**Kick-off: remote-controlled tracked lawn mower**

A plant-hire chain wants a radio-controlled tracked mower with a 550 mm cut for roadside banks and rough grass, where nobody should walk behind a machine. Hirers are untrained: they will drive it into stumps and leave it out in the rain. Depot staff have hand tools and half an hour between hires. We plan 600 a year.

What it must do:
- Work on banks of up to 40°, and stay put there with the power off.
- Travel at 2.5 km/h or more on the level.
- Set the cut from the handset, from 35 mm or lower to 180 mm or higher.
- Take a 1,500 N push on the front of the deck from a stump without damage.
- Work six hours a day away from the mains. Refuelling or swapping is allowed.
- Obey the handset at 100 m in the open.
- Stop the blade within 5 s, from the handset or from a button on the machine. Tip speed stays below 96 m/s. EN ISO 5395 is our safety guide.

What it must fit:
- A trailer bay 1,050 mm wide, 1,050 mm long and 620 mm high, whatever the cutting height.
- Ramps that limit us to 185 kg.
- The chain's 24 V, 2 A chargers, which have a 16 mm two-pin round plug, and its winch shackles with a 16 mm pin.

Blade and drive wear parts must be reachable without taking the power unit out.

The factory cost should stay under 2,900 euros. At this volume, tooling has to be modest.

We have a general fabrication and machine shop with welding, presses, painting and assembly. Regular suppliers provide castings, forgings, mouldings, extrusions, rubber goods, electronics and complete power units.

---

## What the bank and the stump ask

My mass budget is 156 kg, but a rough sum of the pieces comes nearer 165 kg, so I size on 165. On 40°, with a tenth of the normal load as rolling drag, the tracks must pull 165 × 9.81 × (sin 40° + 0.1 cos 40°) = 1,165 N. The stump adds 1,500 N, pushing the deck backward at its front lip.

## Where the energy and the lift come from

| Choice | Option | Outcome |
|---|---|---|
| Energy | Battery only | About 2 kW for 6 h is 12 kWh: 80 kg at 150 Wh/kg, and 2,400 euros at 200 euros/kWh. Loses on cost. |
| | Engine with hydraulic track drive | Pump, valves and hoses to maintain, and oil on a customer's grass. Loses. |
| | Engine for the blade, alternator and small battery for the tracks | Chosen. Engine, alternator and batteries weigh about 27 kg. |
| Blade drive | Engine on the frame, belt to the deck | The belt would have to follow at least 145 mm of deck travel. Loses. |
| | Engine on the deck, blade on its crankshaft | Chosen. The lift carries about 41 kg. |
| Deck lift | Straight up on guides | The hood is about 125 mm above the flywheel cover, so a 180 mm cut needs a hood some 30 mm taller, and a stump's push can jam guides full of clippings. Loses. |
| | Four cranks as a parallelogram | Chosen. The deck moves 164 mm back as it rises 173 mm, so the engine comes up in the open bay behind the hood. |

The cut runs from 28 to 200 mm. At the top the flywheel cover stands about 5 mm behind the hood's edge, and the deck is 10 mm under the frame rails. That leaves almost no further travel.

## Tracks that climb

Each side has a 24 V, 800 W gear motor. At 3,000 rpm that is 2.55 N m; through 36:1 at 85% it gives 78 N m at 83 rpm. The ten-tooth sprocket has a pitch radius of 95.5 mm, which makes 3.0 km/h.

The sprocket sits high, so mud falls away from it, but the track wraps only about 66° of it, or two teeth. The flanks therefore lean only 12°, and friction above 0.21 keeps the track from climbing off. A bearing on an outrigger plate holds the shaft's outer end. Four idlers and two rollers run on sealed 6204 bearings. The idler axles slide 30 mm in slots to tension the track.

## Lifting the deck and holding it

Two self-locking actuators push the front cranks, which a cross bar joins. Tie rods work the rear cranks. The rear deck pins slide in slots, so small errors of length can't make the linkage bind, and the front pins take the whole stump load.

| Axis | Needed | Available |
|---|---|---|
| Each track | 1,165 × 0.0955 / 2 = 56 N m | 78 N m rated, 110 peak |
| Each actuator, raising at the top | 400 N × 198 mm / 67.5 mm / 2 = 587 N | 2,500 N |
| Each actuator, stump at the lowest cut | (1,500 × 197 − 400 × 35) / 67.5 / 2 = 2,100 N | 4,500 N held |
| Alternator on 40° | 2 × 42 A × 56 / 78 = 60 A | 2,200 W / 28 V = 79 A |
| Engine | Blade and alternator together | 12.5 N m rated |

The 8 mm front crank sees about 50 N/mm² beside its hub under the stump load. The 22 × 3 mm cross bar sees about 100 N/mm² in bending and torsion where it leaves the crank.

Climbing takes 60 A × 28 V = 1.7 kW, which at 80% costs about 2.1 kW of the engine's 3.9 kW, so the blade has some 1.8 kW left. Full blade load and full track load together run the battery down; how often a day's work does so must be worked out, and whether 1.8 kW cuts rough grass must be tested.

## A blade that stops

The blade turns at 3,000 rpm: π × 0.55 × 50 = 86 m/s at the tip. A spring-applied flywheel brake of 5 N m, with about 2 N m of drag, stops an estimated 0.05 kg m² in 0.05 × 314 / 7 = 2.2 s. The deck is 538 mm wide and swells to 570 mm beside the blade, because straight sides would lie inside the cutting circle. Slit rubber flaps close the front and rear.

## Pieces without expensive tools

The cost aim and 600 a year rule out large press dies and moulds. Most pieces are flat blanks, some with straight bends.

| Pieces | Material | Process and what it asks |
|---|---|---|
| Hood, walls, rear box, cap | DC01, 1.5–2 mm | Laser, bend, powder coat; reliefs where flanges meet |
| Rear panel | DC01, 2 mm | Punched, for its louvres |
| Frame tubes | S235 box tube, 2 mm wall | Sawn, drilled, welded; sleeves where bolts would crush the rear tube |
| Side plates, track beams | S235, 5 and 4 mm | Laser, bend, weld |
| Deck, stand, hatches, cranks, ears | S235, 2–8 mm | Laser, some bent; tabs locate the deck's ears |
| Sprockets, idlers, rollers | Ductile iron | Sand cast, turned; drafted webs |
| Axles, blade hub, blade washer | C45 | Turned, blackened |
| Sleeves, tension blocks | S235 | Turned; sawn and drilled |
| Pulleys | Aluminium 6061-T6 | Turned, keyways cut |
| Blade | 42CrMo4, 4 mm | Cut and formed soft, hardened to 45 HRC, ground |
| Flaps | Natural rubber, 4 mm | Steel-rule die |
| Controller plate | Aluminium 5052, 3 mm | Laser; carries the board's heat away |

Bought complete: tracks, gear motors with brakes, engine, alternator, actuators, lamps, radio, batteries, breakers and relay.

## Wiring past a moving deck

Two 12 V, 12 Ah lead batteries, the breakers, relay and controller sit in the rear box. Looms leave through a grommet at each upper corner to the motors, actuators and lamps. The engine loom hangs free to a clamp on the deck so that it can follow the lift. The lamps have plugs, so the hood comes off. The aerial stands outside on the cap, since the box is steel. The stop button and key switch lie in series; either one releases the relay, lets the brakes shut and cuts the ignition.

The engine's electric starter takes its current from the charging cores of the engine loom. It cranks once, for 5 s at most, each time the handset switches the engine on. The controller accepts only a fresh switching-on: a switch left on while the key is turned, the stop button is released or the radio comes back does nothing, so the blade can't start by itself beside someone at the machine.

## Building it and getting back in

1. Weld and coat the frame; fit wheels, motors, sprockets and outriggers.
2. Fit cranks, tie rods and actuators, then hang the deck.
3. Build engine, alternator and belt on their stand at the bench, then lower it onto the deck.
4. Fit hatches and blade from below.
5. Fit the rear box, electrics, walls, cap, panel and hood; lever the tracks on and tension them.

The blade comes off with three bolts. The belt is changed from below and tensioned from above, with the engine in place.

## Check against the brief

The changes called for below, first the rear idlers' new place on a longer track, are still missing from the model that follows. They hold up the release.

| Target | Verdict |
|---|---|
| 550 mm cut | Met: 2 × √(274² + 25²) = 550 mm across the blade's corners |
| Cut 35 to 180 mm | Met: 28 to 200 mm |
| 40° bank | Missed: pulling away uphill can tip it backward. Torque met for a straight climb. To be tested: turning, grip, engine oiling (which the engine's maker must first confirm for 40°), and tipping, which I estimate at 46° backward with the deck up. Pulling away uphill at 9.81 × (cos 40° × tan 46° − sin 40°) = 1.5 m/s² uses up that margin. The rear idlers must sit further back on a longer track, by a distance to be worked out from the hardest start and stop; turning will take more torque, and the track will wrap less than 66° of the sprocket, so its hold on the teeth must be worked out again |
| Holding with power off | To be tested: each motor brake needs 1.4 N m |
| 2.5 km/h | Met: 3.0 |
| Trailer bay | Width and height met: 927 of 1,050, and 551 of 620 with the deck up and the handset taken off it. The length is 922 as drawn; the rear idlers' new place may add to it, and must be checked against the 128 mm left |
| 185 kg | About 165 estimated, before the longer tracks; to be weighed |
| 1,500 N stump | Met by calculation for actuators, cranks and cross bar with the stump at mid-width; a hit at a corner puts about 1,590 N on one crank and, if the cross bar shares none, (1,590 × 197 − 200 × 35) / 67.5 = 4,540 N on an actuator that holds 4,500. The bar's share and stress must be worked out before release, and stronger actuators or a stiffer bar fitted if they fall short. Corner hits and the welded deck are then to be tested |
| Six-hour day | To be tested; full load, at about 2 L/h, empties the 1.5 L tank in about 45 minutes |
| Radio at 100 m | To be tested |
| Blade stop; tip speed | 2.2 s, to be tested; 86 m/s against 96, met |
| EN ISO 5395 | To be tested, thrown objects first |
| Charger, shackle | Met: 16 mm two-pin socket, 20 mm eye for the 16 mm pin |
| Rain | To be tested. The cap laps over the panel and the panel over the sill, but the louvres won't stand a pressure washer and need a baffle behind them, which isn't drawn |
| Half-hour service | To be tested |
| Wear parts with the power unit in place | Met: blade and belt from below, tracks and sprockets from outside |
| 2,900 euros | Not costed; every piece must be priced before release. Bent sheet, cast wheels, lead batteries and no blade clutch serve it. A rope start would be cheaper and 0.8 kg lighter, but without a clutch it would set the blade turning beside whoever pulls the rope, so the engine has an electric starter worked from the handset |

Weak spots I know of:
- Two controller chips work out at 203 and 184 °C against a limit of 150. They lack vias under their pads; how many will bring both chips below the limit must be worked out before boards are ordered.
- The mass is above my 156 kg budget.
- Laser-cut edges stay square under the powder, where the coat is thin and chips first. They must be rounded before coating.
- The outer sprocket bearings run in mud, and their seals need watching. A trial in mud must show whether they need a shield.

design.py (build123d, millimetres) builds the pieces and their assembly, and ends with product, the parts list, where each made piece names the folder of its shop programs. Its other words: bodies: what moves as one, the first standing still; joins: how the copies of a body hold; joints: a tree, each at 0 in the pose drawn; loops: pins that close a linkage; couples: gears, screws, belts and cables; rolls: how it runs on the floor; cables: drawn only; order: each copy with the way it comes from, and how far; show: about six seconds of the product at work; along: threaded on before the wire is fixed; yearly: how many are made in a year; spec: the ratings, loads, sizes and flows of such a product; drives: what moves each axis; tools: tool points with their payload. Part 1 of 4:

FILE: design.py
"""Radio-controlled tracked mower with a 550 mm cut. The front is -y; left and right are as seen from the front."""
from itertools import groupby
from math import acos, atan2, cos, degrees, dist, pi, radians, sin, sqrt, tan

from build123d import *


SIDES = (-1, 1)
M4_CLEAR, M5_CLEAR, M6_CLEAR, M8_CLEAR, M10_CLEAR = 4.5, 5.5, 6.6, 9, 11
CLINCH = {5: (6.4, 8.7, 2), 6: (8.7, 11, 4)}  # shank, body, height
HEXAGON = {4: 7, 5: 8, 6: 10, 8: 13, 10: 16}
FLANGE_BOLT = {5: (8, 5.4, 11.8, 0.8), 6: (10, 6.6, 14.2, 1), 8: (13, 8.1, 18, 1.25), 10: (15, 9.2, 22.3, 1.5)}  # flats, head, flange, pitch
STUD_HOLE, STRAP_STUD_HOLE, STANDOFF_HOLE = 4, 6, 4.2
KEYWAY, SMALL_KEYWAY = (8, 3.3), (5, 2.3)  # DIN 6885: width, and depth in the hub

# Body
HALF = 310  # over the side walls
WALL_T, SKIN_T, BOX_T, PANEL_T = 2, 1.5, 2, 2
WALL_IN = HALF - WALL_T
NOSE_Y, NOSE_Z, CREASE_Z, WALL_BOTTOM, TOP = -465, 252, 390, 243, 520
HOOD_HALF, HOOD_R, HOOD_SLOPE, HOOD_FLAT, HOOD_END, HOOD_RETURN = 303, 830, 31.2, 22, -64, 42
CHEEK_T, CHEEK_W = WALL_IN - HOOD_HALF, 26
HOOD_SCREWS = (30, 160, 290, 400)  # along the hood from its rear edge
HOOD_PINS, HOOD_PIN_DEEP, HOOD_PIN_D, HOOD_PIN_L = (95, 345), 19, 5, 8  # flush-head studs, on which the hood rests while its screws are out
VENT_ROWS, VENT_L, VENT_WIDTHS, VENT_IN, VENT_R, SLANT_R = (104, 207, 310), 41, (154, 134, 104), 121, 8, 4
SLANT_VENTS = ((241, -78, -29), (211, -51, -10), (188, -39, -9))  # outer x, and where that edge starts and ends
MESH_T, MESH_PITCH, MESH_STRAND, MESH_LAP = 0.8, (11, 6), 1.1, 9
LAMP_X, LAMP_Z, LAMP_HOLE, LAMP_D, LAMP_DEEP, LAMP_STEM = 165, 324, 84, 82, 40, 26
NOSE_HOLE, NOSE_HOLE_Z = 6, 327
RAIL_LIP_W, RAIL_LIP_H = 33, 20  # the side wall's top rail
BULKHEAD_Y, CAP_END, REAR_Y, BOX_Z = 290, 346, 400, 298
CAP_SLOPE, CAP_LIP, CAP_REAR_LIP, SILL_H = 35, 18, 26, 28
CAP_Z, CAP_REAR = TOP + 3, REAR_Y + PANEL_T + SKIN_T  # the cap laps over the rear panel and the panel over the sill, so that rain runs off
CAP_EAVE = CAP_Z - (CAP_REAR - CAP_END) * tan(radians(CAP_SLOPE))
LOOM_X, LOOM_Z, GROMMET_HOLE, GROMMET_BORE = 281, 480, 38, 32
BULKHEAD_SCREWS, BULKHEAD_SLOT = ((-282, 447), (110, 442)), (-40, 449)
BOX_SCREWS = ((BULKHEAD_Y + 16, 352), (BULKHEAD_Y + 16, 440))
WALL_SCREWS = ((-370, 280), (-200, 285), (-30, 275), (285, 270))
CAP_SCREWS = ((322, CAP_Z - 13), (366, CAP_Z - 31))
LIP_SCREWS = [(x, CAP_Z - 11.5) for x in (-255, 0, 255)]
PANEL_SCREWS = [(x, z) for z in (BOX_Z + 18, round(CAP_EAVE) - 15) for x in (-293, 0, 293)]
LOUVRE, LOUVRE_PITCH, LOUVRE_COUNT, LOUVRE_AT = (80, 10, 5), (105, 16), (2, 7), (-165, 392)
STOP_AT, ROCKER_AT, METER_AT, METER_HOLE, ROCKER_HOLE = (110, 415), (170, 415), (228, 415), (45.5, 26.5), (19.2, 12.9)
KEY_AT, CHARGE_AT, KEY_HOLE, STOP_HOLE, SOCKET_HOLE = (170, 370), (228, 370), 19.2, 22.3, 16.2  # the stop button has the panel hole of IEC 60947
AERIAL_X, AERIAL_DOWN = 221, 21
FAN_AT, FAN_HOLES, GRILLE_RINGS, GRILLE_SLOT, GEARBOX_ARCH = (357, 390), 71.5, (16, 24, 32), 5, 92
FAN_SIZE, FAN_T, FILTER_T = 80, 25, 5
REAR_WINDOW = ((146, 423, 4), (250, 390, 4), (250, 470, 6), (190, 470, 6))  # in the side walls: y, z, corner radius
MIDDLE_WINDOW = ((-20, 475, 6), (40, 436, 8), (110, 436, 6), (150, 475, 6))
FRONT_WINDOW = ((-395, 372, 8), (-120, 372, 12), (-85, 478, 12), (-240, 452, 300), (-395, 385, 4))
PIN_ACCESS, BATTERY_DOOR, BATTERY_LIP = 17, 155, 14  # ways out for the actuator's rear pin and for the batteries
BOX_EAR, CAP_SIDE, CAP_RELIEF, CAP_SLOPE_SIDE = (25, 122), 22, 9, 54  # flanges

# Tracks
TRACK_W, TRACK_X, LINKS, CARCASS, LUG_H, HORN_H, TRACK_PHASE = 148, 389, 33, 14, 13, 18, 2
POCKET = (22, 30, 11)  # for the sprocket's teeth
LUG = ((-70, 5), (-64, 6), (-58, 0), (-46, 0), (-38, 10), (-25, 10), (-21, 5), (-14, 5), (-14, -3), (-23, -3), (-31, 1), (-48, -9), (-50, -18), (-60, -18), (-62, -9), (-70, -3))
IDLER_R, ROLLER_R, TEETH, SPROCKET_R, TOOTH_H, SPROCKET_T = 75, 60, 10, 88.5, 13, 18
TOOTH_ROOT, TOOTH_FLANK = 26, 12  # flanks so steep that the track's pull doesn't lift it off
IDLER_Y, SPROCKET_AT = (-378, 301.2), (120, 268)  # the pitch line is 33 links of 60 long; the rear idlers hold it on 45 degrees with the deck up
IDLER_Z, ROLLER_Z, ROLLER_Y = LUG_H + CARCASS + IDLER_R, LUG_H + CARCASS + ROLLER_R, sum(IDLER_Y) / 2
BEARING_D, BEARING_OD, BEARING_W, SLEEVE_L, SLEEVE_D, SLEEVE_BORE = 20, 47, 14, 20, 26.9, 20.5  # 6204 and DN20 pipe
WHEEL_BORE = BEARING_OD - 0.02  # the outer rings turn under load, so they are pressed in
CLIP_T, CLIP_GROOVE, CLIP_GROOVE_W = 1.75, 49.5, 1.85  # DIN 472
RIM_W, RIM_T, RIM_EDGE, WEB_T, HUB_D, HUB_L = 26, 6, 2, 7, 62, 58
SPROCKET_TIPS, SPROCKET_HUB, SHAFT_D = 198, (48, 40), 25
SPROCKET_WEB = (12, 14)  # at the rim and at the hub: it freezes toward the riser and so feeds the teeth
BEAM_T, BEAM_TOP, BEAM_BOTTOM, AXLE_SLOT = 4, 146, 68, (-20, 10)
BEAM_OVER, IDLER_GAP, ROLLER_GAP = 12, (RIM_W + 8, 180), (110, RIM_W + 10)
BEAM_HALF = 1.5 * SLEEVE_L + BEARING_W + BEAM_T
AXLE_L, AXLE_THREAD = 2 * (BEAM_HALF - BEAM_T) - 0.6, 20
BLOCK, BLOCK_EYE, BLOCK_THREAD, LUG_T, LUG_FROM, TENSION_ROD = (34, 25, 20), 12, 14, 6, 85, 100  # tensioners
LUG_OUTLINE = ((0, -16), (21, -16, 10), (21, 16, 10), (0, 16))
OUTRIGGER_HEAD, OUTRIGGER_BORE, OUTRIGGER_WINDOW = (38, 64, 36), 34, (56, 26)
OUTRIGGER_T, OUTRIGGER_BOLTS, UNIT_BOLTS, UNIT_H = 4, (29, 46), 90, 33.3  # UCFL204
OUTRIGGER_X = SPROCKET_HUB[1] / 2 + UNIT_H  # from the track's middle
MOTOR_D, MOTOR_OFFSET, MOTOR_LEAN, GEARBOX_D, GEARBOX_PCD = 104, 120, 27, 130, 152

# Frame
PLATE_T, TUBE_W, TUBE_H, REAR_TUBE_H, TUBE_WALL = 5, 40, 60, 80, 2
PLATE_IN = WALL_IN - PLATE_T
FRAME_FRONT, RAIL_END, REAR_TUBE_Y, RAIL_Z = -415, 5, 374, 332
RAIL_X, RAIL_TOP = PLATE_IN - TUBE_W / 2, RAIL_Z + TUBE_H / 2
CRUSH_D, CRUSH_WALL, CRUSH_HOLE, CRUSH_SINK = 12, 2.5, 12.2, 15  # sleeves that keep the floor bolts from crushing the rear tube; their welds lie in countersinks and are dressed flush
LEDGE_Y, LEDGE_X, GUSSET, GUSSET_Y = (-290, 200), 366, (50, 80), (-190, -10)
PLATE_WINDOWS = (((-172, 180), (-48, 180), (-48, 280), (-172, 280)), ((222, 205), (330, 227), (330, 250), (222, 250)))
TOW_EYE, TOW_HOLE, TOW_DROP, TOW_T = 36, 20, 22, 8

# Lift: the actuators' adjustable end switches are set on the machine, with 5 of stroke to spare at each end
PIVOT_Y, ARM, ARM_ANGLE, LIFT = (-320, -55), 200, 10, 73
LEVER_ANGLE, TIE_R, PUSH_R, BAR_R, BAR_LEAD, BAR_D, BAR_WALL = LIFT / 2, 70, 84, 96, 15, 22, 3
CRANK_T, CRANK_X, BOSS_D, BOSS_L, BUSH_D, BUSH_GRIP, PIVOT_D = 8, 244, 28, 25, 14, 0.06, 12
SEAT_D, SEAT_GAP, SEAT_THREAD, BUSH_PLAY = 22, 0.1, 20, 0.1  # the seats are welded on a jig bar, and tapped in line afterwards
SHIMS, SHIM_T = 2, 1  # one to three at each pivot take up the welded frame's width
SEAT_L = PLATE_IN - CRANK_X - CRANK_T - SHIMS * SHIM_T - 1.5  # the bush's flange and 0.5 of play
HUB_EYE, TIE_EYE, BAR_EYE, ARM_EYE, PIN_EYE, KNEE_R, KNEE_AT = 24, 16, 19, 14, 12, 11.5, 115  # radii round the holes, and the bow of the arm
EAR_FOOT, EAR_HEAD, EAR_BORE, ANCHOR_FOOT = 26, (11, 15, 14), 12, 34
EAR_TAB, TAB_PLAY = 24, 0.3  # the ears stand in slots of the deck
EAR_SLOT = (6, 10.2)  # the rear pins slide, so that only the tie rods join the cranks
PLUG_GRIP, PLUG_DEEP, PLUG_HEAD, PLUG_RIBS = 0.08, 10, 1.5, (2.5, 5.5, 8.5)
FORK_T, FORK_GAP, PIN_D, ACTUATOR_IN, STROKE = 4, 21, 8, 220, 100  # between the pins at the lowest cut, and the stroke that is used
TIE_X, EAR_X = CRANK_X - 9, CRANK_X - 1.5

# Deck
DECK_HALF, DECK_FRONT, DECK_TOP, DECK_BOTTOM, DECK_T, DECK_LIP = 269, -467, 119, 24, 3, 37
RIVET_NUTS, RIVET_PITCH, RIVET_Z, RIVET_HOLE = 8, 71, 98, 9
FLAP_W, FLAP_T, FLAP_HOLE, FLAP_TONGUES, STRIP_W, STRIP_T = 528, 4, 14, 5, 26, 3
FLAP_SLIT = 2  # a knife cut
DECK_REAR, BULGE, BULGE_FLAT, BULGE_END = 167, 285, 65, 125  # the rear lip has a flap like the front one
RIB_Y, RIB_H, RIB_T = -290, 40, 4  # it lifts the deck's bounce above the engine's 50 Hz
TAIL_AT, TAIL_D, TAIL_WALL, TAIL_L, TAIL_END, TAIL_SCREW_Z = (-140, -330), 25, 1.5, 75, 100, 166  # the exhaust leaves under the deck at every height
BLADE_Y, SWATH, BLADE_W, BLADE_T, BLADE_Z, BLADE_STEP, BLADE_BOLTS, EDGE_L, EDGE_ANGLE = -150, 550, 50, 4, 28, 9, 29, 130, 28
BLADE_RAMP, WING = (52, 95), (170, 258, 24, 30)  # the wing: from, to, width, angle
BLADE_BORE, BLADE_WASHER = 25.2, (35, 3, 24.95, 9)  # head, its height, and the spigot that centres the blade on the hub
STAND_HALF, STAND_FOOT, STAND_TOP, STAND_Y, STAND_BOLTS = 120, 150, 148, (-274, 122), (137, (-240, -80, 80))
BELT_OPENING, HATCH_Y, HATCH_LAP, HATCH_T, HATCH_BOLT_X = (198, 370), -77, 21, 2, 110  # the belt is changed from below
HATCH_BOLT_Y, HATCH_GAP = (-240, -170, -130, 80), 1  # the hatch parts at the blade's hub
ENGINE_PCD, ENGINE_PILOT, CRANK_D, CRANK_L = 203, 70, 25, 62
ENGINE_KEY_Z = -33
BELT_Z, BELT_W, BELT_H, BELT_PITCH_DOWN, BELT_CENTRES, GROOVE_ANGLE = 132, 13, 8, 3.3, 198.4, 34  # section A
PULLEY_D, PULLEY_W, GROOVE_DEEP, ALTERNATOR_SHAFT, ALTERNATOR_EARS = (100, 80), 20, 12, 17, 70
PULLEY_BOSS, PULLEY_RECESS = (32, 4), (32, 9)
BELT_TRAVEL, BELT_SLOT, SHAFT_SLOT, ALTERNATOR_FOOT = (-28, 15), 8.5, 38, 14  # ISO 155: slack to fit the belt, and take-up; it is set from above
STARTER_AT, STARTER_R, SOLENOID_AT, SILENCER_Z = (-50, 102.5), 24, (-80, 68), 28  # from the engine's mounting face
ALTERNATOR_Y = BLADE_Y + BELT_CENTRES
BLADE_SEAT = BLADE_Z + BLADE_STEP + BLADE_T
BLADE_HUB = (44, 80, 10, BELT_Z - PULLEY_W / 2 - BLADE_SEAT)  # body, flange, its thickness, length
COVER_HALF, COVER_TOP, COVER_BOTTOM, COVER_Y, COVER_SCREWS = STAND_HALF + SKIN_T, 318, 129, (-4, 119), [(20, 135), (100, 135)]
COVER_LIP, COVER_VENT, COVER_VENTS, COVER_VENT_PITCH = 30, (60, 6), 7, 14
REGULATOR_AT, REGULATOR_HOLES = (57.5, 278), 72  # on the left side of the cover
TRANSMITTER_Y = 82
RADIO_FACE, RADIO_RECESS, RADIO_STICK = -24, 3, (46, 100)

# Electrics
MOUNT_T, BATTERY, BATTERY_X, BATTERY_POLE, STRAP_W, STRAP_FOOT = 3, (151, 98, 95), (-203.5, -52), (60, 32, 10), 25, 21
PAD_W, PAD_T, PAD_DOWN = 20, 3.5, 60  # the foam in the strap, as squeezed
STRAP_X = (BATTERY_X[0] - BATTERY[0] / 2 - PAD_T, BATTERY_X[1] + BATTERY[0] / 2 + PAD_T)
STRAP_TOP = BOX_Z + BOX_T + BATTERY[2] + PAD_T
MOUNT_OUTLINE = ((-296, 409), (66, 409), (66, 316), (257, 316), (257, 505), (-257, 505), (-257, 457), (-296, 457))
MOUNT_Y = BULKHEAD_Y + BOX_T + MOUNT_T
BATTERY_Y = BULKHEAD_Y + BOX_T + 0.3 + BATTERY[1] / 2
CUSHION = (240, 9, REAR_Y - BOX_T - BATTERY_Y - BATTERY[1] / 2)
FLOOR_BOLTS, STRAP_STUDS = (-292, 50, 270), (STRAP_X[0] - 11.5, STRAP_X[1] + 11.5)
BREAKER_AT, RELAY_AT, BLOCK_AT, RECEIVER_AT = (-90, 457), (75, 470), (165, 478), (232, 470)
BREAKER_W, CONTROL_BREAKER_W, DIN_RAIL_L, DIN_RAIL_HOLES = 27, 18, 92, 82  # the rail stands upright, so that the cables enter from the sides
BREAKER_L, BREAKER_MOUTH, BREAKER_MOUTH_UP = 80, 8, 22
BLOCK_H, BLOCK_WAYS, BLOCK_PITCH, RELAY_H, RELAY_POLES = 32, 5, 13, 52, 24
MAIN_Z, CHARGE_Z = (BREAKER_AT[1] + CONTROL_BREAKER_W / 2 + s * BREAKER_W / 2 for s in SIDES)
CONTROL_Z = BREAKER_AT[1] - BREAKER_W
STUDS = [(BREAKER_AT[0], BREAKER_AT[1] + s * DIN_RAIL_HOLES / 2) for s in SIDES] + [(BLOCK_AT[0] + s * 42, BLOCK_AT[1]) for s in SIDES] + [(RELAY_AT[0] + s * 30, RELAY_AT[1]) for s in SIDES]
BOARD, BOARD_AT, BOARD_GAP = (180, 110, 1.6), (163, 380), 5
BOARD_HOLES = [(x, y) for y in (-50, 50) for x in (-85, 0, 85)]
HEAT_PAD, HEAT_PAD_Y = (150, 32), -18
TERMINALS = {"plus A": (7, 0), "plus B": (-7, 0), "minus A": (7, -27), "minus B": (-7, -27), "left A": (38, -21), "left B": (74, -21), "right A": (-38, -21), "right B": (-74, -21),
             "left loom": (64, 47), "right loom": (-64, 47), "control": (43, 47), "panel": (-41, 47), "engine": (27, 47), "receiver": (-22, 47), "fan": (-80, 34)}
CLIP_BAND, CLIP_LEGS, CLIP_REACH = 2.3, 1.8, 7.5  # P-clips: band with its liner, both legs, and the screw beyond the bundle
LOOM_CLIPS, LOOM_CLIP_AT, CLIP_SPACER = (30, 22), (322, LOOM_Z), 10  # bundles left and right; the spacers bring them in line with the grommets
DECK_CLIP, DECK_CLIP_AT, DECK_CLIP_TILT = 16, (6, 172), 12
MOTOR_LOOM, SECOND_LOOM, ENGINE_LOOM, LOOM_PITCH, BEND = 13, 8, 16, 11, 3.5  # a cable's bends have BEND diameters' radius
MOTOR_PLACE, SECOND_PLACE, ENGINE_PLACE, SHEATH_END = {-1: (-4.5, 7), 1: (-4, 0)}, {-1: (6.5, 7), 1: (7, 0)}, (1.5, -6.5), 330  # in the clamps: outward and up
LAMP_CLIP_Y, TIE_AT, PANEL_CLIP_AT, LAMP_PLUG, LAMP_PLUG_X = (-100, -220, -340), 235, (110, 366), (50, 17, 13), 190


def polar(r, angle, centre=(0, 0)):
    """A point at r from centre; the angle is counted from the second axis toward the first."""
    return centre[0] + r * sin(radians(angle)), centre[1] + r * cos(radians(angle))


# Sizes that follow from these
HOOD_BREAK = polar(HOOD_FLAT, 90 - HOOD_SLOPE, (NOSE_Y, CREASE_Z))
HOOD_CENTRE = polar(-HOOD_R, -HOOD_SLOPE, HOOD_BREAK)
HOOD_END_ANGLE = 90 - degrees(acos((HOOD_END - HOOD_CENTRE[0]) / HOOD_R))
MOTOR_AT = polar(MOTOR_OFFSET, -MOTOR_LEAN, SPROCKET_AT)
GEARBOX_BOLTS = [polar(GEARBOX_PCD / 2, 45 + 90 * k - MOTOR_LEAN, SPROCKET_AT) for k in range(4)]
PIVOTS = [(y, RAIL_Z) for y in PIVOT_Y]
ARM_END = polar(ARM, 180 - ARM_ANGLE)
EARS = [polar(ARM, 180 - ARM_ANGLE, p) for p in PIVOTS]
TIES = [polar(TIE_R, LEVER_ANGLE, p) for p in PIVOTS]
BAR_AT, PUSH_AT = polar(BAR_R, LEVER_ANGLE - BAR_LEAD, PIVOTS[0]), polar(PUSH_R, LEVER_ANGLE, PIVOTS[0])
ANCHOR_AT = (PUSH_AT[0] + ACTUATOR_IN, PUSH_AT[1])
ENGINE_BOLTS = [polar(ENGINE_PCD / 2, a) for a in (180, 60, -60)]
TRACK_WHEELS = [((IDLER_Y[0], IDLER_Z), IDLER_R), ((IDLER_Y[1], IDLER_Z), IDLER_R), (SPROCKET_AT, SPROCKET_R)]
PANEL = (2 * HALF, BOX_Z + 4, round(CAP_EAVE) - 4)  # width, bottom, top
PANEL_HOLES = ((PANEL_SCREWS[:3], M5_CLEAR), (PANEL_SCREWS[3:], CLINCH[5][0]), ([STOP_AT], STOP_HOLE), ([KEY_AT], KEY_HOLE), ([CHARGE_AT], SOCKET_HOLE))
STANDOFFS = [(BOARD_AT[0] - x, BOARD_AT[1] + y) for x, y in BOARD_HOLES]
RAIL_L, RAIL_SEATS = RAIL_END - FRAME_FRONT - TUBE_W / 2, [y - FRAME_FRONT - TUBE_W / 2 for y in PIVOT_Y]
CLIP_Z = SLEEVE_L / 2 + BEARING_W
SPROCKET_RIM = SPROCKET_R - 9
SPROCKET_POCKET = [(SPROCKET_RIM, SPROCKET_T / 2), (SPROCKET_RIM - 1, SPROCKET_WEB[0] / 2, 3), (SPROCKET_HUB[0] / 2 + 4, SPROCKET_WEB[1] / 2, 3), (SPROCKET_HUB[0] / 2 + 2.5, SPROCKET_T / 2)]
BAR_HALF = RAIL_X + FORK_GAP / 2 + FORK_T + 0.5
SKIRT_LINE = [(DECK_HALF, DECK_FRONT), (DECK_HALF, BLADE_Y - BULGE_END), (BULGE, BLADE_Y - BULGE_FLAT), (BULGE, BLADE_Y + BULGE_FLAT), (DECK_HALF, BLADE_Y + BULGE_END), (DECK_HALF, DECK_REAR)]
STAND_SPOTS = [(side * STAND_BOLTS[0], y) for side in SIDES for y in STAND_BOLTS[1]]
TIED_LOOM = polar(MOTOR_D / 2 + 4, 135)
HATCH_SPOTS = [(side * HATCH_BOLT_X, y) for y in HATCH_BOLT_Y for side in SIDES]
LOOM_CLIP_SCREWS = [(LOOM_CLIP_AT[0], LOOM_CLIP_AT[1] - d / 2 - CLIP_REACH) for d in LOOM_CLIPS]
DECK_CLIP_SCREW = polar(DECK_CLIP / 2 + CLIP_REACH, 180 - DECK_CLIP_TILT, DECK_CLIP_AT)
REGULATOR_STUDS = [(REGULATOR_AT[0] + s * REGULATOR_HOLES / 2, REGULATOR_AT[1]) for s in SIDES]
RIVET_X = [(k - (RIVET_NUTS - 1) / 2) * RIVET_PITCH for k in range(RIVET_NUTS)]
FLAP_SLITS, FLAP_BOTTOM, FLAP_FOLD = [FLAP_W * (k / FLAP_TONGUES - 0.5) for k in range(1, FLAP_TONGUES)], DECK_BOTTOM - RIVET_Z, DECK_TOP - DECK_LIP - RIVET_Z
BLADE_TIP = round(sqrt(SWATH ** 2 - BLADE_W ** 2) / 2)
DRIVE_HUB = TRACK_X - PLATE_IN  # the sprocket's middle on the output shaft
DRIVE_END = DRIVE_HUB + SPROCKET_HUB[1] / 2 + 30.5
ALTERNATOR_SEAT = BELT_Z - PULLEY_W / 2 + PULLEY_RECESS[1]
ALTERNATOR_END, ALTERNATOR_KEY_Z = ALTERNATOR_SEAT + 0.5 - STAND_TOP, -9
CLEVIS_L, CLEVIS_HOLE = 35, 31.5
UP = (Align.CENTER, Align.CENTER, Align.MIN)
DOWN = (Align.CENTER, Align.CENTER, Align.MAX)


def hood_angle(s):
    """The angle on the hood's curve at s from its rear edge."""
    return HOOD_END_ANGLE - degrees(s / HOOD_R)


def hood_plane(s):
    normal = polar(1, hood_angle(s))
    return Plane((0, *polar(HOOD_R, hood_angle(s), HOOD_CENTRE)), x_dir=(1, 0, 0), z_dir=(0, *normal))


CHEEK_SCREWS = [polar(HOOD_R - 14, hood_angle(s), HOOD_CENTRE) for s in HOOD_SCREWS] + [(NOSE_Y + 14, NOSE_Z + 28)]
HOOD_PIN_SPOTS = [polar(HOOD_R - HOOD_PIN_DEEP, hood_angle(s), HOOD_CENTRE) for s in HOOD_PINS]
SLOPE_PLANE = Plane((0, CAP_END, CAP_Z), x_dir=(1, 0, 0), z_dir=(0, *polar(1, CAP_SLOPE)))


# ---- Sketch helpers

def rounded(points):
    """A polygon; a third number rounds that corner."""
    corners = []
    for before, here, after in zip([points[-1], *points], points, [*points[1:], points[0]]):
        p, r = Vector(*here[:2]), (here[2] if len(here) > 2 else 0)
        a, b = (Vector(*before[:2]) - p).normalized(), (Vector(*after[:2]) - p).normalized()
        half = acos(max(-1, min(1, a.dot(b)))) / 2
        corners.append((p + a * (r / tan(half)), p + (a + b).normalized() * (r / sin(half) - r), p + b * (r / tan(half))) if r else (p,))
    edges = []
    for corner, following in zip(corners, [*corners[1:], corners[0]]):
        if len(corner) == 3:
            edges.append(Edge.make_three_point_arc(*corner))
        if (corner[-1] - following[0]).length > 1e-6:
            edges.append(Edge.make_line(corner[-1], following[0]))
    face = Face(Wire(edges))
    return face if face.normal_at().Z > 0 else -face


def shifted(points, by, closed=False):
    """The line through points, moved to its left."""
    p = [Vector(*q[:2]) for q in points]
    normals = [Vector(0, 0, 1).cross(b - a).normalized() for a, b in zip(p, p[1:] + p[:1] * closed)]
    pairs = zip([normals[-1 if closed else 0], *normals], normals + normals[-1:])
    return [tuple(q + (a + b) * (by / (1 + a.dot(b))))[:2] for q, (a, b) in zip(p, pairs)]


def folded(points, t, r=None):
    """The section of a bent sheet that lies to the left of points; the inner radius is one thickness."""
    r = r or t
    left = [(b[0] - a[0]) * (c[1] - b[1]) > (b[1] - a[1]) * (c[0] - b[0]) for a, b, c in zip(points, points[1:], points[2:])]
    near, far = [0, *(r + t * turn for turn in left), 0], [0, *(r + t * (not turn) for turn in left), 0]
    return rounded([(*p, k) for p, k in zip(points, near)] + [(*p, k) for p, k in zip(shifted(points, t), far)][::-1])


def band(wheels, out=0):
    """The taut line round circles ((x, y), r) that are listed anticlockwise."""
    turns = []
    for (a, ra), (b, rb) in zip(wheels, [*wheels[1:], wheels[0]]):
        turns.append(atan2(b[1] - a[1], b[0] - a[0]) - acos((ra - rb) / dist(a, b)))
    rim = lambda wheel, turn: Vector(*wheel[0]) + Vector(cos(turn), sin(turn)) * (wheel[1] + out)
    edges = []
    for wheel, following, leave, arrive in zip(wheels, [*wheels[1:], wheels[0]], turns, [*turns[1:], turns[0]]):
        edges.append(Edge.make_line(rim(wheel, leave), rim(following, leave)))
        edges.append(Edge.make_three_point_arc(rim(following, leave), rim(following, leave + (arrive - leave) % (2 * pi) / 2), rim(following, arrive)))
    return edges


def wrapped(*wheels, out=0):
    return Face(Wire(band(wheels, out)))


def turned(profile):
    """A section (radius, height) to revolve about z."""
    return Plane.XZ * rounded(profile)


def link_planes(phase=0):
    """A plane on the track's inner face at each link: x across, y along, z outward. Windows lie at phase 0, lugs at 0.5."""
    edges, planes = band(TRACK_WHEELS, CARCASS / 2), []
    pitch = sum(e.length for e in edges) / LINKS
    for k in range(LINKS):
        s, run = TRACK_PHASE + (k + phase) * pitch, 0
        while s > edges[run].length:
            s, run = s - edges[run].length, run + 1
        p, way = edges[run] @ (s / edges[run].length), edges[run] % (s / edges[run].length)
        planes.append(Plane((0, p.X, p.Y), x_dir=(1, 0, 0), z_dir=(0, way.Y, -way.X)).offset(-CARCASS / 2))
    return planes


# ---- Body

def hood_line(inward=0):
    """Crease, start of the curve, its middle and its end, at a depth under the hood's surface."""
    crease = shifted([(NOSE_Y, NOSE_Z), (NOSE_Y, CREASE_Z), HOOD_BREAK], -inward)[1]
    return crease, *(polar(HOOD_R - inward, a, HOOD_CENTRE) for a in (-HOOD_SLOPE, (HOOD_END_ANGLE - HOOD_SLOPE) / 2, HOOD_END_ANGLE))


def hood_curve(depth):
    """The curved part of the hood's section, down to a depth."""
    outer, inner = hood_line()[1:], hood_line(depth)[1:]
    return Face(Wire([Edge.make_three_point_arc(*inner), Edge.make_line(inner[2], outer[2]), Edge.make_three_point_arc(*outer[::-1]), Edge.make_line(outer[0], inner[0])]))


def make_hood():
    with BuildPart() as hood:
        with BuildSketch(Plane.YZ):
            add(folded([HOOD_BREAK, (NOSE_Y, CREASE_Z), (NOSE_Y, NOSE_Z), (NOSE_Y + HOOD_RETURN, NOSE_Z)], SKIN_T))
            add(hood_curve(SKIN_T))
        extrude(amount=HOOD_HALF, both=True)
        for s, width, (outer, start, end) in zip(VENT_ROWS, VENT_WIDTHS, SLANT_VENTS):
            with BuildSketch(hood_plane(s + VENT_L / 2)):
                RectangleRounded(width, VENT_L, VENT_R)
            extrude(amount=5, both=True, mode=Mode.SUBTRACT)
            middle = (start + VENT_L) / 2
            with BuildSketch(hood_plane(s + middle)):
                for side in SIDES:
                    add(rounded([(side * x, middle - along, SLANT_R) for x, along in ((VENT_IN, 0), (VENT_IN, VENT_L), (outer, end), (outer, start))]))
            extrude(amount=8, both=True, mode=Mode.SUBTRACT)
        with BuildSketch(Plane.XZ.offset(-NOSE_Y)):
            with Locations(*[(side * LAMP_X, LAMP_Z) for side in SIDES]):
                Circle(LAMP_HOLE / 2)
            with Locations((0, NOSE_HOLE_Z)):
                Circle(NOSE_HOLE / 2)
        extrude(amount=-SKIN_T, mode=Mode.SUBTRACT)
        with BuildSketch(Plane.XY.offset(NOSE_Z)):  # the lamps slide in from behind
            with Locations(*[(side * LAMP_X, NOSE_Y + LAMP_STEM + 15) for side in SIDES]):
                SlotCenterToCenter(30, M8_CLEAR, rotation=90)
        extrude(amount=SKIN_T, mode=Mode.SUBTRACT)
    return hood.part


def make_hood_cheek():
    with BuildPart() as cheek:
        with BuildSketch(Plane.YZ):
            crease, start = hood_line(CHEEK_W)[:2]
            add(rounded([(NOSE_Y, NOSE_Z), (NOSE_Y + CHEEK_W, NOSE_Z), (*crease, 12), start, HOOD_BREAK, (NOSE_Y, CREASE_Z, 2 * SKIN_T)]))
            add(hood_curve(CHEEK_W))
            with Locations(*CHEEK_SCREWS):
                Circle(5 / 2, mode=Mode.SUBTRACT)
            with Locations(*[(y, z + HOOD_PIN_D / 2 - CHEEK_W / 2) for y, z in HOOD_PIN_SPOTS]):
                SlotOverall(CHEEK_W, M5_CLEAR, rotation=90, mode=Mode.SUBTRACT)
        extrude(amount=CHEEK_T)
    return cheek.part


def mesh_panel(corners):
    """Expanded metal, curved to lie under the hood; corners in the hood's tangent plane."""
    (px, py), inner = MESH_PITCH, shifted(corners, 0.5, closed=True)
    shrink = 1 - MESH_STRAND * sqrt(px * px + py * py) / (px * py)
    diamond = [(px * shrink / 2, 0), (0, py * shrink / 2), (-px * shrink / 2, 0), (0, -py * shrink / 2)]
    inside = lambda p: all((b[0] - a[0]) * (p[1] - a[1]) > (b[1] - a[1]) * (p[0] - a[0]) for a, b in zip(inner, inner[1:] + inner[:1]))
    cells = [[((i + j % 2 / 2) * px + x, j * py / 2 + y) for x, y in diamond] for i in range(-24, 24) for j in range(-36, 36)]
    with BuildPart() as mesh:
        extrude(Face(Wire.make_polygon(corners), [Wire.make_polygon(c) for c in cells if all(map(inside, c))]), amount=12, dir=(0, 0, -1))
        with BuildSketch(Plane.YZ):
            add(rounded([(0, -HOOD_R), polar(2 * HOOD_R, 10, (0, -HOOD_R)), polar(2 * HOOD_R, -10, (0, -HOOD_R))]))
            with Locations((0, -HOOD_R)):
                Circle(HOOD_R - SKIN_T, mode=Mode.INTERSECT)
                Circle(HOOD_R - SKIN_T - MESH_T, mode=Mode.SUBTRACT)
        extrude(amount=HOOD_HALF, both=True, mode=Mode.INTERSECT)
    return mesh.part


def make_middle_mesh():
    x, y = VENT_WIDTHS[0] / 2 + MESH_LAP + 3, VENT_L / 2 + MESH_LAP - 1
    return mesh_panel([(-x, -y), (x, -y), (x, y), (-x, y)])


def make_right_mesh():
    near, far, y = VENT_IN - MESH_LAP - 2, SLANT_VENTS[0][0] + MESH_LAP + 2, VENT_L / 2 + MESH_LAP + 2
    return mesh_panel([(near, -y - 43), (far, -y + 43), (far, y + 43), (near, y - 43)])


def make_left_mesh(right=None):
    return mirror(right or make_right_mesh(), Plane.YZ)


def wall(clip_screw):
    rail = (HOOD_END + 2, BULKHEAD_Y - 4)
    with BuildPart() as sheet:
        with BuildSketch(Plane.YZ.offset(WALL_IN)):
            crease, start, middle, end = hood_line()
            corners = [end, (HOOD_END, TOP - 7), (rail[0], TOP - 7), (rail[0], TOP - 2 * WALL_T), (rail[1], TOP - 2 * WALL_T), (rail[1], TOP - 7), (rail[1] + 2, TOP - 7), (rail[1] + 2, CAP_Z - 4),
                       (CAP_END - 1, CAP_Z - 4), (REAR_Y - 0.5, CAP_EAVE - 1), (REAR_Y - 0.5, WALL_BOTTOM, 20), (NOSE_Y, WALL_BOTTOM, 2), (*crease, 2 * SKIN_T), start]
            add(rounded(corners))
            with BuildLine():
                ThreePointArc(start, middle, end)
                Line(end, start)
            make_face()
            add(wrapped((SPROCKET_AT, GEARBOX_ARCH), ((SPROCKET_AT[0], BEAM_TOP), GEARBOX_ARCH)), mode=Mode.SUBTRACT)
            for window in (REAR_WINDOW, MIDDLE_WINDOW, FRONT_WINDOW):
                add(rounded(window), mode=Mode.SUBTRACT)
            with Locations(*CHEEK_SCREWS, *WALL_SCREWS, *BOX_SCREWS, clip_screw):
                Circle(M5_CLEAR / 2, mode=Mode.SUBTRACT)
            with Locations(ANCHOR_AT):
                Circle(PIN_ACCESS / 2, mode=Mode.SUBTRACT)
            with Locations(*HOOD_PIN_SPOTS):
                Circle(HOOD_PIN_D / 2, mode=Mode.SUBTRACT)
            with Locations(*CAP_SCREWS):
                Circle(CLINCH[5][0] / 2, mode=Mode.SUBTRACT)
            with Locations(FAN_AT):
                with GridLocations(FAN_HOLES, FAN_HOLES, 2, 2):
                    Circle(M4_CLEAR / 2, mode=Mode.SUBTRACT)
            for r in GRILLE_RINGS:
                for k in range(4):
                    gap = degrees(GRILLE_SLOT / r)
                    SlotArc(Edge.make_three_point_arc(*(polar(r, 90 * k + a, FAN_AT) for a in (gap, 45, 90 - gap))), GRILLE_SLOT, mode=Mode.SUBTRACT)
        extrude(amount=WALL_T)
        with BuildSketch(Plane.XZ.offset(-rail[1])):
            add(folded([(HALF, TOP - 10), (HALF, TOP), (HALF - RAIL_LIP_W, TOP), (HALF - RAIL_LIP_W, TOP - RAIL_LIP_H)], WALL_T))
        extrude(amount=rail[1] - rail[0])
    return sheet.part


def make_right_wall():
    return wall(LOOM_CLIP_SCREWS[1])


def make_left_wall():
    return mirror(wall(LOOM_CLIP_SCREWS[0]), Plane.YZ)


def make_box():
    top, half = CAP_Z - 3.5, WALL_IN - 2 * BOX_T
    with BuildPart() as box:
        with BuildSketch(Plane.YZ):
            add(folded([(BULKHEAD_Y, top), (BULKHEAD_Y, BOX_Z), (REAR_Y, BOX_Z), (REAR_Y, BOX_Z + SILL_H)], BOX_T))
        extrude(amount=half, both=True)
        with BuildSketch(Plane.XY.offset(BOX_SCREWS[0][1] - 16)):  # end flanges
            add(folded([(-WALL_IN, BULKHEAD_Y + BOX_EAR[0]), (-WALL_IN, BULKHEAD_Y), (WALL_IN, BULKHEAD_Y), (WALL_IN, BULKHEAD_Y + BOX_EAR[0])], BOX_T))
        extrude(amount=BOX_EAR[1])
        with BuildSketch(Plane.XZ.offset(-BULKHEAD_Y)):
            with Locations(*[(side * LOOM_X, LOOM_Z) for side in SIDES]):
                Circle(GROMMET_HOLE / 2)
            with Locations(*BULKHEAD_SCREWS):
                Circle(M5_CLEAR / 2)
            with Locations(*LIP_SCREWS):
                Circle(CLINCH[5][0] / 2)
            with Locations(BULKHEAD_SLOT):
                SlotOverall(11, 6)
        extrude(amount=-BOX_T, mode=Mode.SUBTRACT)
        with BuildSketch(Plane.YZ):
            with Locations(*BOX_SCREWS):
                Circle(CLINCH[5][0] / 2)
        extrude(amount=HALF, both=True, mode=Mode.SUBTRACT)
        with BuildSketch(Plane.XZ.offset(-REAR_Y)):
            with Locations(*PANEL_SCREWS[:3]):
                Circle(CLINCH[5][0] / 2)
            with Locations((BATTERY_X[0], BOX_Z + BATTERY_LIP + SILL_H / 2)):
                RectangleRounded(BATTERY_DOOR, SILL_H, 2)
        extrude(amount=BOX_T, mode=Mode.SUBTRACT)
        with Locations(*[(x, BATTERY_Y, BOX_Z) for x in STRAP_STUDS]):
            Cylinder(STRAP_STUD_HOLE / 2, 10, mode=Mode.SUBTRACT)
        with Locations(*[(x, REAR_TUBE_Y, BOX_Z) for x in FLOOR_BOLTS]):
            Cylinder(M6_CLEAR / 2, 10, mode=Mode.SUBTRACT)
    return box.part


def make_cap():
    front, half = BULKHEAD_Y - SKIN_T, HALF - SKIN_T
    ends = [(HALF + SKIN_T, -CAP_SIDE), (HALF + SKIN_T, 0), (-HALF - SKIN_T, 0), (-HALF - SKIN_T, -CAP_SIDE)]
    with BuildPart() as cap:
        with BuildSketch(Plane.YZ):
            add(folded([(CAP_REAR, CAP_EAVE - CAP_REAR_LIP), (CAP_REAR, CAP_EAVE), (CAP_END, CAP_Z), (front, CAP_Z)], SKIN_T))
        extrude(amount=half, both=True)
        extrude(Plane((0, front, CAP_Z), x_dir=(1, 0, 0), z_dir=(0, -1, 0)) * folded(ends, SKIN_T), amount=CAP_END - CAP_RELIEF - front, dir=(0, 1, 0))
        across = Plane(SLOPE_PLANE.from_local_coords((0, CAP_RELIEF, 0)), x_dir=(1, 0, 0), z_dir=-SLOPE_PLANE.y_dir)
        extrude(across * folded(ends, SKIN_T), amount=CAP_SLOPE_SIDE, dir=SLOPE_PLANE.y_dir)
        lip = HALF - RAIL_LIP_W - 1
        with Locations((0, front, CAP_Z)):  # with a relief at each end of the front lip
            Box(2 * lip + 4, 10, 10, mode=Mode.SUBTRACT)
        with BuildSketch(Plane.YZ):
            add(folded([(front + 10, CAP_Z), (front, CAP_Z), (front, CAP_Z - CAP_LIP)], SKIN_T))
        extrude(amount=lip, both=True)
        fillet([e for e in cap.edges().filter_by(Axis.Y) if abs(e.center().Z - CAP_Z + CAP_LIP) < 0.01 and e.center().Y < BULKHEAD_Y], 4)
        with BuildSketch(Plane.YZ):
            with Locations(*CAP_SCREWS):
                Circle(M5_CLEAR / 2)
        extrude(amount=HALF + 5, both=True, mode=Mode.SUBTRACT)
        for y, spots in ((BULKHEAD_Y, LIP_SCREWS), (CAP_REAR, PANEL_SCREWS[3:])):
            with BuildSketch(Plane.XZ.offset(-y)):
                with Locations(*spots):
                    Circle(M5_CLEAR / 2)
            extrude(amount=SKIN_T, mode=Mode.SUBTRACT)
        with Locations(SLOPE_PLANE * Pos(AERIAL_X, AERIAL_DOWN)):
            Cylinder(SOCKET_HOLE / 2, 6, mode=Mode.SUBTRACT)
    return cap.part


def louvre():
    """The wedge under one louvre, open toward -y."""
    length, width, height = LOUVRE
    with BuildPart() as wedge:
        extrude(Plane.YZ * rounded([(-width / 2, 0), (width / 2, 0), (-width / 2, height)]), amount=length / 2, both=True)
        extrude(Plane.XZ * rounded([(-length / 2, 0), (length / 2, 0), (length / 2 - height, height), (height - length / 2, height)]), amount=width, both=True, mode=Mode.INTERSECT)
    return wedge.part


def make_rear_panel():
    """Drawn as seen from behind: its x is the machine's -x.."""
    width, bottom, top = PANEL
    wedge = louvre()
    with BuildPart() as panel:
        with BuildSketch():
            with Locations((0, (bottom + top) / 2)):
                Rectangle(width, top - bottom)
            for spots, d in PANEL_HOLES:
                with Locations(*[(-x, z) for x, z in spots]):
                    Circle(d / 2, mode=Mode.SUBTRACT)
            for (x, z), hole in ((ROCKER_AT, ROCKER_HOLE), (METER_AT, METER_HOLE)):
                with Locations((-x, z)):
                    Rectangle(*hole, mode=Mode.SUBTRACT)
        extrude(amount=PANEL_T)
        for z, mode in ((PANEL_T, Mode.ADD), (0, Mode.SUBTRACT)):
            with Locations((-LOUVRE_AT[0], LOUVRE_AT[1], z)):
                with GridLocations(*LOUVRE_PITCH, *LOUVRE_COUNT):
                    add(wedge, mode=mode)
    return panel.part


def make_mounting_plate():
    with BuildPart() as plate:
        with BuildSketch(Plane.XZ.offset(-MOUNT_Y)):
            add(rounded([(*corner, 4) for corner in MOUNT_OUTLINE]))
            with Locations(BULKHEAD_SLOT):
                Circle(10, mode=Mode.SUBTRACT)
            for spots, d in ((BULKHEAD_SCREWS, CLINCH[5][0]), (STUDS, STUD_HOLE), (STANDOFFS, STANDOFF_HOLE)):
                with Locations(*spots):
                    Circle(d / 2, mode=Mode.SUBTRACT)
        extrude(amount=MOUNT_T)
    return plate.part


def make_battery_strap():
    (left, right), floor = STRAP_X, BOX_Z + BOX_T
    with BuildPart() as strap:
        with BuildSketch(Plane.XZ):
            add(folded([(left - STRAP_FOOT, floor), (left, floor), (left, STRAP_TOP), (right, STRAP_TOP), (right, floor), (right + STRAP_FOOT, floor)], SKIN_T))
        extrude(amount=STRAP_W / 2, both=True)
        with Locations(*[(x, 0, floor) for x in STRAP_STUDS]):
            Cylinder(M6_CLEAR / 2, 6, mode=Mode.SUBTRACT)
    return strap.part


def make_controller():
    with BuildPart() as board:
        with BuildSketch():
            Rectangle(*BOARD[:2])
            with Locations(*BOARD_HOLES):
                Circle(3.2 / 2, mode=Mode.SUBTRACT)
        extrude(amount=BOARD[2])
    return board.part


# ---- Frame

def tube_section(height=TUBE_H):
    with BuildSketch() as section:
        RectangleRounded(TUBE_W, height, 2 * TUBE_WALL)
        RectangleRounded(TUBE_W - 2 * TUBE_WALL, height - 2 * TUBE_WALL, TUBE_WALL, mode=Mode.SUBTRACT)
    return section.sketch


def make_front_tube():
    with BuildPart() as tube:
        extrude(Plane.YZ * tube_section(), amount=PLATE_IN, both=True)
        for side in SIDES:
            split(bisect_by=Plane((side * RAIL_X, 0, 0), z_dir=(-side, -1, 0)))
    return tube.part


def make_rail():
    """Along x from the mitre; its long side is -y."""
    with BuildPart() as rail:
        extrude(Plane.YZ.offset(RAIL_L) * tube_section(), amount=-RAIL_L - TUBE_W)
        split(bisect_by=Plane((0, 0, 0), z_dir=(1, -1, 0)))
        with Locations(*[Location((x, 0, 0), (90, 0, 0)) for x in RAIL_SEATS]):
            Cylinder(SEAT_D / 2, 2 * TUBE_W, mode=Mode.SUBTRACT)
    return rail.part


def make_rear_tube():
    with BuildPart() as tube:
        extrude(Plane.YZ * tube_section(REAR_TUBE_H), amount=PLATE_IN, both=True)
        with Locations(*[(x, 0, REAR_TUBE_H / 2) for x in FLOOR_BOLTS]):
            CounterSinkHole(CRUSH_HOLE / 2, CRUSH_SINK / 2, counter_sink_angle=90)
    return tube.part


def make_crush_sleeve():
    with BuildPart() as sleeve:
        with BuildSketch():
            Circle(CRUSH_D / 2)
            Circle(CRUSH_D / 2 - CRUSH_WALL, mode=Mode.SUBTRACT)
        extrude(amount=REAR_TUBE_H)
    return sleeve.part


def make_tow_eye():
    """It hangs from z = 0."""
    half = TOW_EYE / 2
    with BuildPart() as eye:
        with BuildSketch(Plane.YZ):
            add(rounded([(-half, 0), (-half, -TOW_DROP - half, half), (half, -TOW_DROP - half, half), (half, 0)]))
            with Locations((0, -TOW_DROP)):
                Circle(TOW_HOLE / 2, mode=Mode.SUBTRACT)
        extrude(amount=TOW_T / 2, both=True)
    return eye.part


def make_right_plate():
    foot, rear = BEAM_TOP + 2 * PLATE_T, REAR_TUBE_Y + TUBE_W / 2 + 5
    with BuildPart() as plate:
        with BuildSketch(Plane.YZ.offset(PLATE_IN)):
            add(rounded([(LEDGE_Y[0], foot), (LEDGE_Y[1], foot), (LEDGE_Y[1], foot + 14), (rear, BOX_Z - REAR_TUBE_H - 8, 10), (rear, BOX_Z - 1, 4), (BULKHEAD_Y - 8, BOX_Z - 1, 10), (200, RAIL_TOP + 6, 20),
                         (FRAME_FRONT - 6, RAIL_TOP + 6, 6), (FRAME_FRONT - 6, 262, 15), (LEDGE_Y[0], 200, 30)]))
            with Locations(SPROCKET_AT):
                Circle(GEARBOX_D / 2 + 0.25, mode=Mode.SUBTRACT)
            with Locations(*GEARBOX_BOLTS):
                Circle(M8_CLEAR / 2, mode=Mode.SUBTRACT)
            with Locations(*WALL_SCREWS):
                Circle(5 / 2, mode=Mode.SUBTRACT)
            for window in PLATE_WINDOWS:
                add(rounded([(*corner, 10) for corner in window]), mode=Mode.SUBTRACT)
        extrude(amount=PLATE_T)
        with BuildSketch(Plane.XZ.offset(-LEDGE_Y[1])):
            add(folded([(PLATE_IN, foot + 5), (PLATE_IN, BEAM_TOP), (LEDGE_X, BEAM_TOP)], PLATE_T))
        extrude(amount=LEDGE_Y[1] - LEDGE_Y[0])
    return plate.part


def make_left_plate():
    return mirror(make_right_plate(), Plane.YZ)


def make_gusset():
    w, h = GUSSET
    with BuildPart() as gusset:
        with BuildSketch(Plane.XZ):
            add(rounded([(8, 0), (w, 0), (w, 8, 3), (8, h, 3), (0, h), (0, 8)]))
        extrude(amount=PLATE_T / 2, both=True)
    return gusset.part

def make_beam():
    nose = IDLER_Z - BEAM_BOTTOM
    with BuildPart() as beam:
        with BuildSketch(Plane.XZ.offset(-IDLER_Y[1])):
            add(folded([(BEAM_HALF, BEAM_BOTTOM), (BEAM_HALF, BEAM_TOP), (-BEAM_HALF, BEAM_TOP), (-BEAM_HALF, BEAM_BOTTOM)], BEAM_T))
        extrude(amount=IDLER_Y[1] - IDLER_Y[0])
        with BuildSketch(Plane.YZ.offset(BEAM_HALF - BEAM_T), Plane.YZ.offset(-BEAM_HALF)):
            with Locations((ROLLER_Y, IDLER_Z)):
                SlotCenterToCenter(IDLER_Y[1] - IDLER_Y[0] + 2 * BEAM_OVER, 2 * nose)
        extrude(amount=BEAM_T)
        with BuildSketch(Plane.YZ):
            for way, y in zip(SIDES, IDLER_Y):
                with Locations((y + way * sum(AXLE_SLOT) / 2, IDLER_Z)):
                    SlotCenterToCenter(AXLE_SLOT[1] - AXLE_SLOT[0], M10_CLEAR)
            with Locations((ROLLER_Y, ROLLER_Z)):
                Circle(M10_CLEAR / 2)
        extrude(amount=BEAM_HALF, both=True, mode=Mode.SUBTRACT)
        with BuildSketch(Plane.XY.offset(BEAM_TOP)):
            with Locations(*[(0, y) for y in IDLER_Y]):
                RectangleRounded(*IDLER_GAP, 8)
            with Locations((0, ROLLER_Y)):
                SlotOverall(*ROLLER_GAP, rotation=90)
            with Locations((0, SPROCKET_AT[0])):
                with GridLocations(2 * OUTRIGGER_BOLTS[0], 2 * OUTRIGGER_BOLTS[1], 2, 2):
                    Circle(M8_CLEAR / 2)
        extrude(amount=-BEAM_T, mode=Mode.SUBTRACT)
    return beam.part


def make_tension_lug():
    with BuildPart() as lug:
        with BuildSketch():
            add(rounded(LUG_OUTLINE))
            with Locations((BLOCK[2] / 2, 0)):
                Circle(M8_CLEAR / 2, mode=Mode.SUBTRACT)
        extrude(amount=LUG_T / 2, both=True)
    return lug.part


def make_tension_block():
    with BuildPart() as block:
        with Locations((-BLOCK_EYE, 0, 0)):
            Box(*BLOCK, align=(Align.MIN, Align.CENTER, Align.MIN))
        Cylinder(M10_CLEAR / 2, BLOCK[2], align=UP, mode=Mode.SUBTRACT)
        with Locations(Plane((BLOCK[0] - BLOCK_EYE, 0, BLOCK[2] / 2), z_dir=(1, 0, 0))):
            Cylinder(8 / 2, BLOCK_THREAD, align=DOWN, mode=Mode.SUBTRACT)
            Cylinder(6.8 / 2, BLOCK[0] - BLOCK_EYE, align=DOWN, mode=Mode.SUBTRACT)
    return block.part


def make_pivot_seat():
    with BuildPart() as seat:
        Cylinder((SEAT_D - SEAT_GAP) / 2, SEAT_L, align=DOWN)
        chamfer(seat.edges().filter_by(GeomType.CIRCLE), 0.5)
        Cylinder(8.5 / 2, SEAT_L, align=DOWN, mode=Mode.SUBTRACT)
        Cylinder(10 / 2, SEAT_THREAD, align=DOWN, mode=Mode.SUBTRACT)
    return seat.part


def make_anchor_ear():
    rise = ANCHOR_AT[1] - RAIL_TOP
    with BuildPart() as ear:
        with BuildSketch(Plane.YZ):
            edge = PIN_EYE + 1
            add(rounded([(-edge, -rise), (ANCHOR_FOOT, -rise), (edge - 2, edge, PIN_EYE), (-edge, edge, PIN_EYE)]))
            Circle(PIN_D / 2 + 0.15, mode=Mode.SUBTRACT)
        extrude(amount=FORK_T / 2, both=True)
    return ear.part


# ---- Running gear

def make_track():
    with BuildPart() as tread:
        foot, crown = [(*p, CARCASS - 4) for p in shifted(LUG, 3.9, closed=True)], [(*p, CARCASS + LUG_H) for p in LUG]
        flanks = [(foot[k - 1], foot[k], crown[k], crown[k - 1]) for k in range(len(LUG))]
        add(Solid(Shell([Face(Wire.make_polygon(corners)) for corners in (foot, crown, *flanks)])).fix())
        add(tread.part.rotate(Axis.Z, 180))
        with Locations((0, 0, CARCASS - 2)):  # pad over the steel link
            Box(19, 26, 4, align=UP)
        with BuildSketch(Plane.YZ.offset(RIM_W / 2 + 2), Plane.YZ.offset(-RIM_W / 2 - 14)):  # guide horns
            add(rounded([(-13, 2), (-5, -HORN_H, 3), (5, -HORN_H, 3), (13, 2)]))
        extrude(amount=12)
    with BuildPart() as window:
        with Locations((0, 0, -3)):
            Box(*POCKET[:2], POCKET[2] + 3, align=UP)
        with Locations((0, 0, CARCASS - 2)):
            Box(17, 27, 4, align=UP)
        with BuildSketch():
            for angle in (65, 115):
                Rectangle(22, 2.4, rotation=angle)
        extrude(amount=CARCASS)
    with BuildPart() as track:
        with BuildSketch(Plane.YZ):
            add(wrapped(*TRACK_WHEELS, out=CARCASS))
            add(wrapped(*TRACK_WHEELS), mode=Mode.SUBTRACT)
        extrude(amount=TRACK_W / 2, both=True)
        with Locations(*link_planes(0.5)):
            add(tread.part)
        with Locations(*link_planes()):
            add(window.part, mode=Mode.SUBTRACT)
        Box(200, 2000, 20, align=DOWN, mode=Mode.SUBTRACT)  # the lugs flatten on the ground
    return track.part


def wheel_web(r):
    """The hollow that stays as cast, from the rim to the hub."""
    return [(r - RIM_T, RIM_W / 2), (r - RIM_T - 1, WEB_T / 2, 4), (HUB_D / 2 + 3.5, WEB_T / 2, 4), (HUB_D / 2 + 2.6, RIM_W / 2)]


def wheel(r):
    bore = WHEEL_BORE / 2
    half = [(r, RIM_W / 2, RIM_EDGE), *wheel_web(r), (HUB_D / 2, RIM_W / 2), (HUB_D / 2, HUB_L / 2), (bore + 0.5, HUB_L / 2),
            (bore, HUB_L / 2 - 0.5), (bore, CLIP_Z + CLIP_GROOVE_W), (CLIP_GROOVE / 2, CLIP_Z + CLIP_GROOVE_W), (CLIP_GROOVE / 2, CLIP_Z), (bore, CLIP_Z)]
    with BuildPart() as part:
        revolve(turned(half + [(p[0], -p[1], *p[2:]) for p in half[::-1]]), Axis.Z)
    return part.part


def make_idler():
    return wheel(IDLER_R)


def make_roller():
    return wheel(ROLLER_R)


def make_axle():
    with BuildPart() as axle:
        Cylinder(BEARING_D / 2, AXLE_L)
        chamfer(axle.edges().filter_by(GeomType.CIRCLE), 1)
        for way in SIDES:
            with Locations(Plane((0, 0, way * AXLE_L / 2), z_dir=(0, 0, way))):
                Cylinder(10 / 2, AXLE_THREAD, align=DOWN, mode=Mode.SUBTRACT)
                Cylinder(8.5 / 2, AXLE_THREAD + 5, align=DOWN, mode=Mode.SUBTRACT)
    return axle.part


def make_sleeve():
    with BuildPart() as sleeve:
        Cylinder(SLEEVE_D / 2, SLEEVE_L)
        Cylinder(SLEEVE_BORE / 2, SLEEVE_L, mode=Mode.SUBTRACT)
    return sleeve.part


def sprocket_outline():
    root, tip = TOOTH_ROOT / 2, TOOTH_ROOT / 2 - TOOTH_H * tan(radians(TOOTH_FLANK))
    tooth = [(SPROCKET_R, -root, 3), (SPROCKET_R + TOOTH_H, -tip, 2), (SPROCKET_R + TOOTH_H, tip, 2), (SPROCKET_R, root, 3)]
    corners = []
    for k in range(TEETH):
        turn = 360 * k / TEETH
        for r, across, fillet_r in tooth:
            corners.append((*polar(r, turn + 90 + degrees(across / r)), fillet_r))
        corners.append((*polar(SPROCKET_R + 1, turn + 90 + 180 / TEETH), 60))
    return rounded(corners)


def keyway(bore, size):
    width, reach = size[0], bore / 2 + size[1]
    return rounded([(0, -width / 2), (reach, -width / 2), (reach, width / 2), (0, width / 2)])


def make_sprocket():
    with BuildPart() as sprocket:
        extrude(sprocket_outline(), amount=SPROCKET_T / 2, both=True)
        Cylinder(SPROCKET_TIPS / 2, SPROCKET_T, mode=Mode.INTERSECT)
        for way in SIDES:
            revolve(turned([(p[0], way * p[1], *p[2:]) for p in SPROCKET_POCKET]), Axis.Z, mode=Mode.SUBTRACT)
        Cylinder(SPROCKET_HUB[0] / 2, SPROCKET_HUB[1])
        Cylinder(SHAFT_D / 2, SPROCKET_HUB[1], mode=Mode.SUBTRACT)
        chamfer([e for e in sprocket.edges().filter_by(GeomType.CIRCLE) if abs(e.radius - SHAFT_D / 2) < 0.01], 0.5)
        extrude(keyway(SHAFT_D, KEYWAY), amount=SPROCKET_HUB[1], both=True, mode=Mode.SUBTRACT)
    return sprocket.part


def make_outrigger():
    """On the sprocket's axis, at the track's middle."""
    foot, half = BEAM_TOP - SPROCKET_AT[1], OUTRIGGER_BOLTS[1] + 16
    with BuildPart() as outrigger:
        with BuildSketch(Plane.YZ.offset(OUTRIGGER_X)):
            add(rounded([(-half, foot + 8), (half, foot + 8), (half, foot + 30, 20), OUTRIGGER_HEAD, (-OUTRIGGER_HEAD[0], *OUTRIGGER_HEAD[1:]), (-half, foot + 30, 20)]))
            with Locations((0, foot + 42)):
                SlotOverall(*OUTRIGGER_WINDOW, mode=Mode.SUBTRACT)
            Circle(OUTRIGGER_BORE / 2, mode=Mode.SUBTRACT)
            with GridLocations(0, UNIT_BOLTS, 1, 2):
                Circle(M10_CLEAR / 2, mode=Mode.SUBTRACT)
        extrude(amount=OUTRIGGER_T)
        with BuildSketch(Plane.XZ):
            add(folded([(OUTRIGGER_BOLTS[0] - 13, foot), (OUTRIGGER_X + OUTRIGGER_T, foot), (OUTRIGGER_X + OUTRIGGER_T, foot + 14)], OUTRIGGER_T))
        extrude(amount=half, both=True)
        with Locations(*[(OUTRIGGER_BOLTS[0], side * OUTRIGGER_BOLTS[1], foot) for side in SIDES]):
            Cylinder(M8_CLEAR / 2, 12, mode=Mode.SUBTRACT)
    return outrigger.part


# ---- Lift

def crank(bar):
    """The front arm, which takes the knocks on the deck, is straight; the rear one is bowed to pass under the track motor."""
    hub, tie, tip = ((0, 0), HUB_EYE), polar(TIE_R, LEVER_ANGLE), polar(BAR_R, LEVER_ANGLE - BAR_LEAD)
    knee = (polar(-KNEE_R, 90 - ARM_ANGLE, polar(KNEE_AT, 180 - ARM_ANGLE)), KNEE_R)
    with BuildPart() as plate:
        with BuildSketch(Plane.YZ):
            add(wrapped(hub, (tie, TIE_EYE)))
            if bar:
                add(wrapped(hub, (ARM_END, ARM_EYE)))
                add(wrapped((tie, TIE_EYE), (tip, BAR_EYE)))
            else:
                add(wrapped(hub, knee))
                add(wrapped(knee, (ARM_END, ARM_EYE)))
            Circle(BOSS_D / 2 + 0.1, mode=Mode.SUBTRACT)
            for spot, d in ((ARM_END, 8), (tie, 10), (tip, BAR_D + 0.3))[:2 + bar]:
                with Locations(spot):
                    Circle(d / 2, mode=Mode.SUBTRACT)
        extrude(amount=CRANK_T / 2, both=True)
    return plate.part


def make_front_crank():
    return crank(True)


def make_rear_crank():
    return crank(False)


def make_crank_boss():
    with BuildPart() as boss:
        Cylinder(BOSS_D / 2, BOSS_L)
        Cylinder(BUSH_D / 2, BOSS_L, mode=Mode.SUBTRACT)
        chamfer(boss.edges().filter_by(GeomType.CIRCLE), 0.5)
    return boss.part


def make_cross_bar():
    with BuildPart() as bar:
        with BuildSketch(Plane.YZ):
            Circle(BAR_D / 2)
            Circle(BAR_D / 2 - BAR_WALL, mode=Mode.SUBTRACT)
        extrude(amount=BAR_HALF, both=True)
    return bar.part


def make_bar_plug():
    bore = BAR_D - 2 * BAR_WALL
    return stepped(0, (BAR_D, 0, PLUG_HEAD), (bore - 2.4, -PLUG_DEEP, 0), *[(bore + PLUG_GRIP, -z - 0.9, -z) for z in PLUG_RIBS])
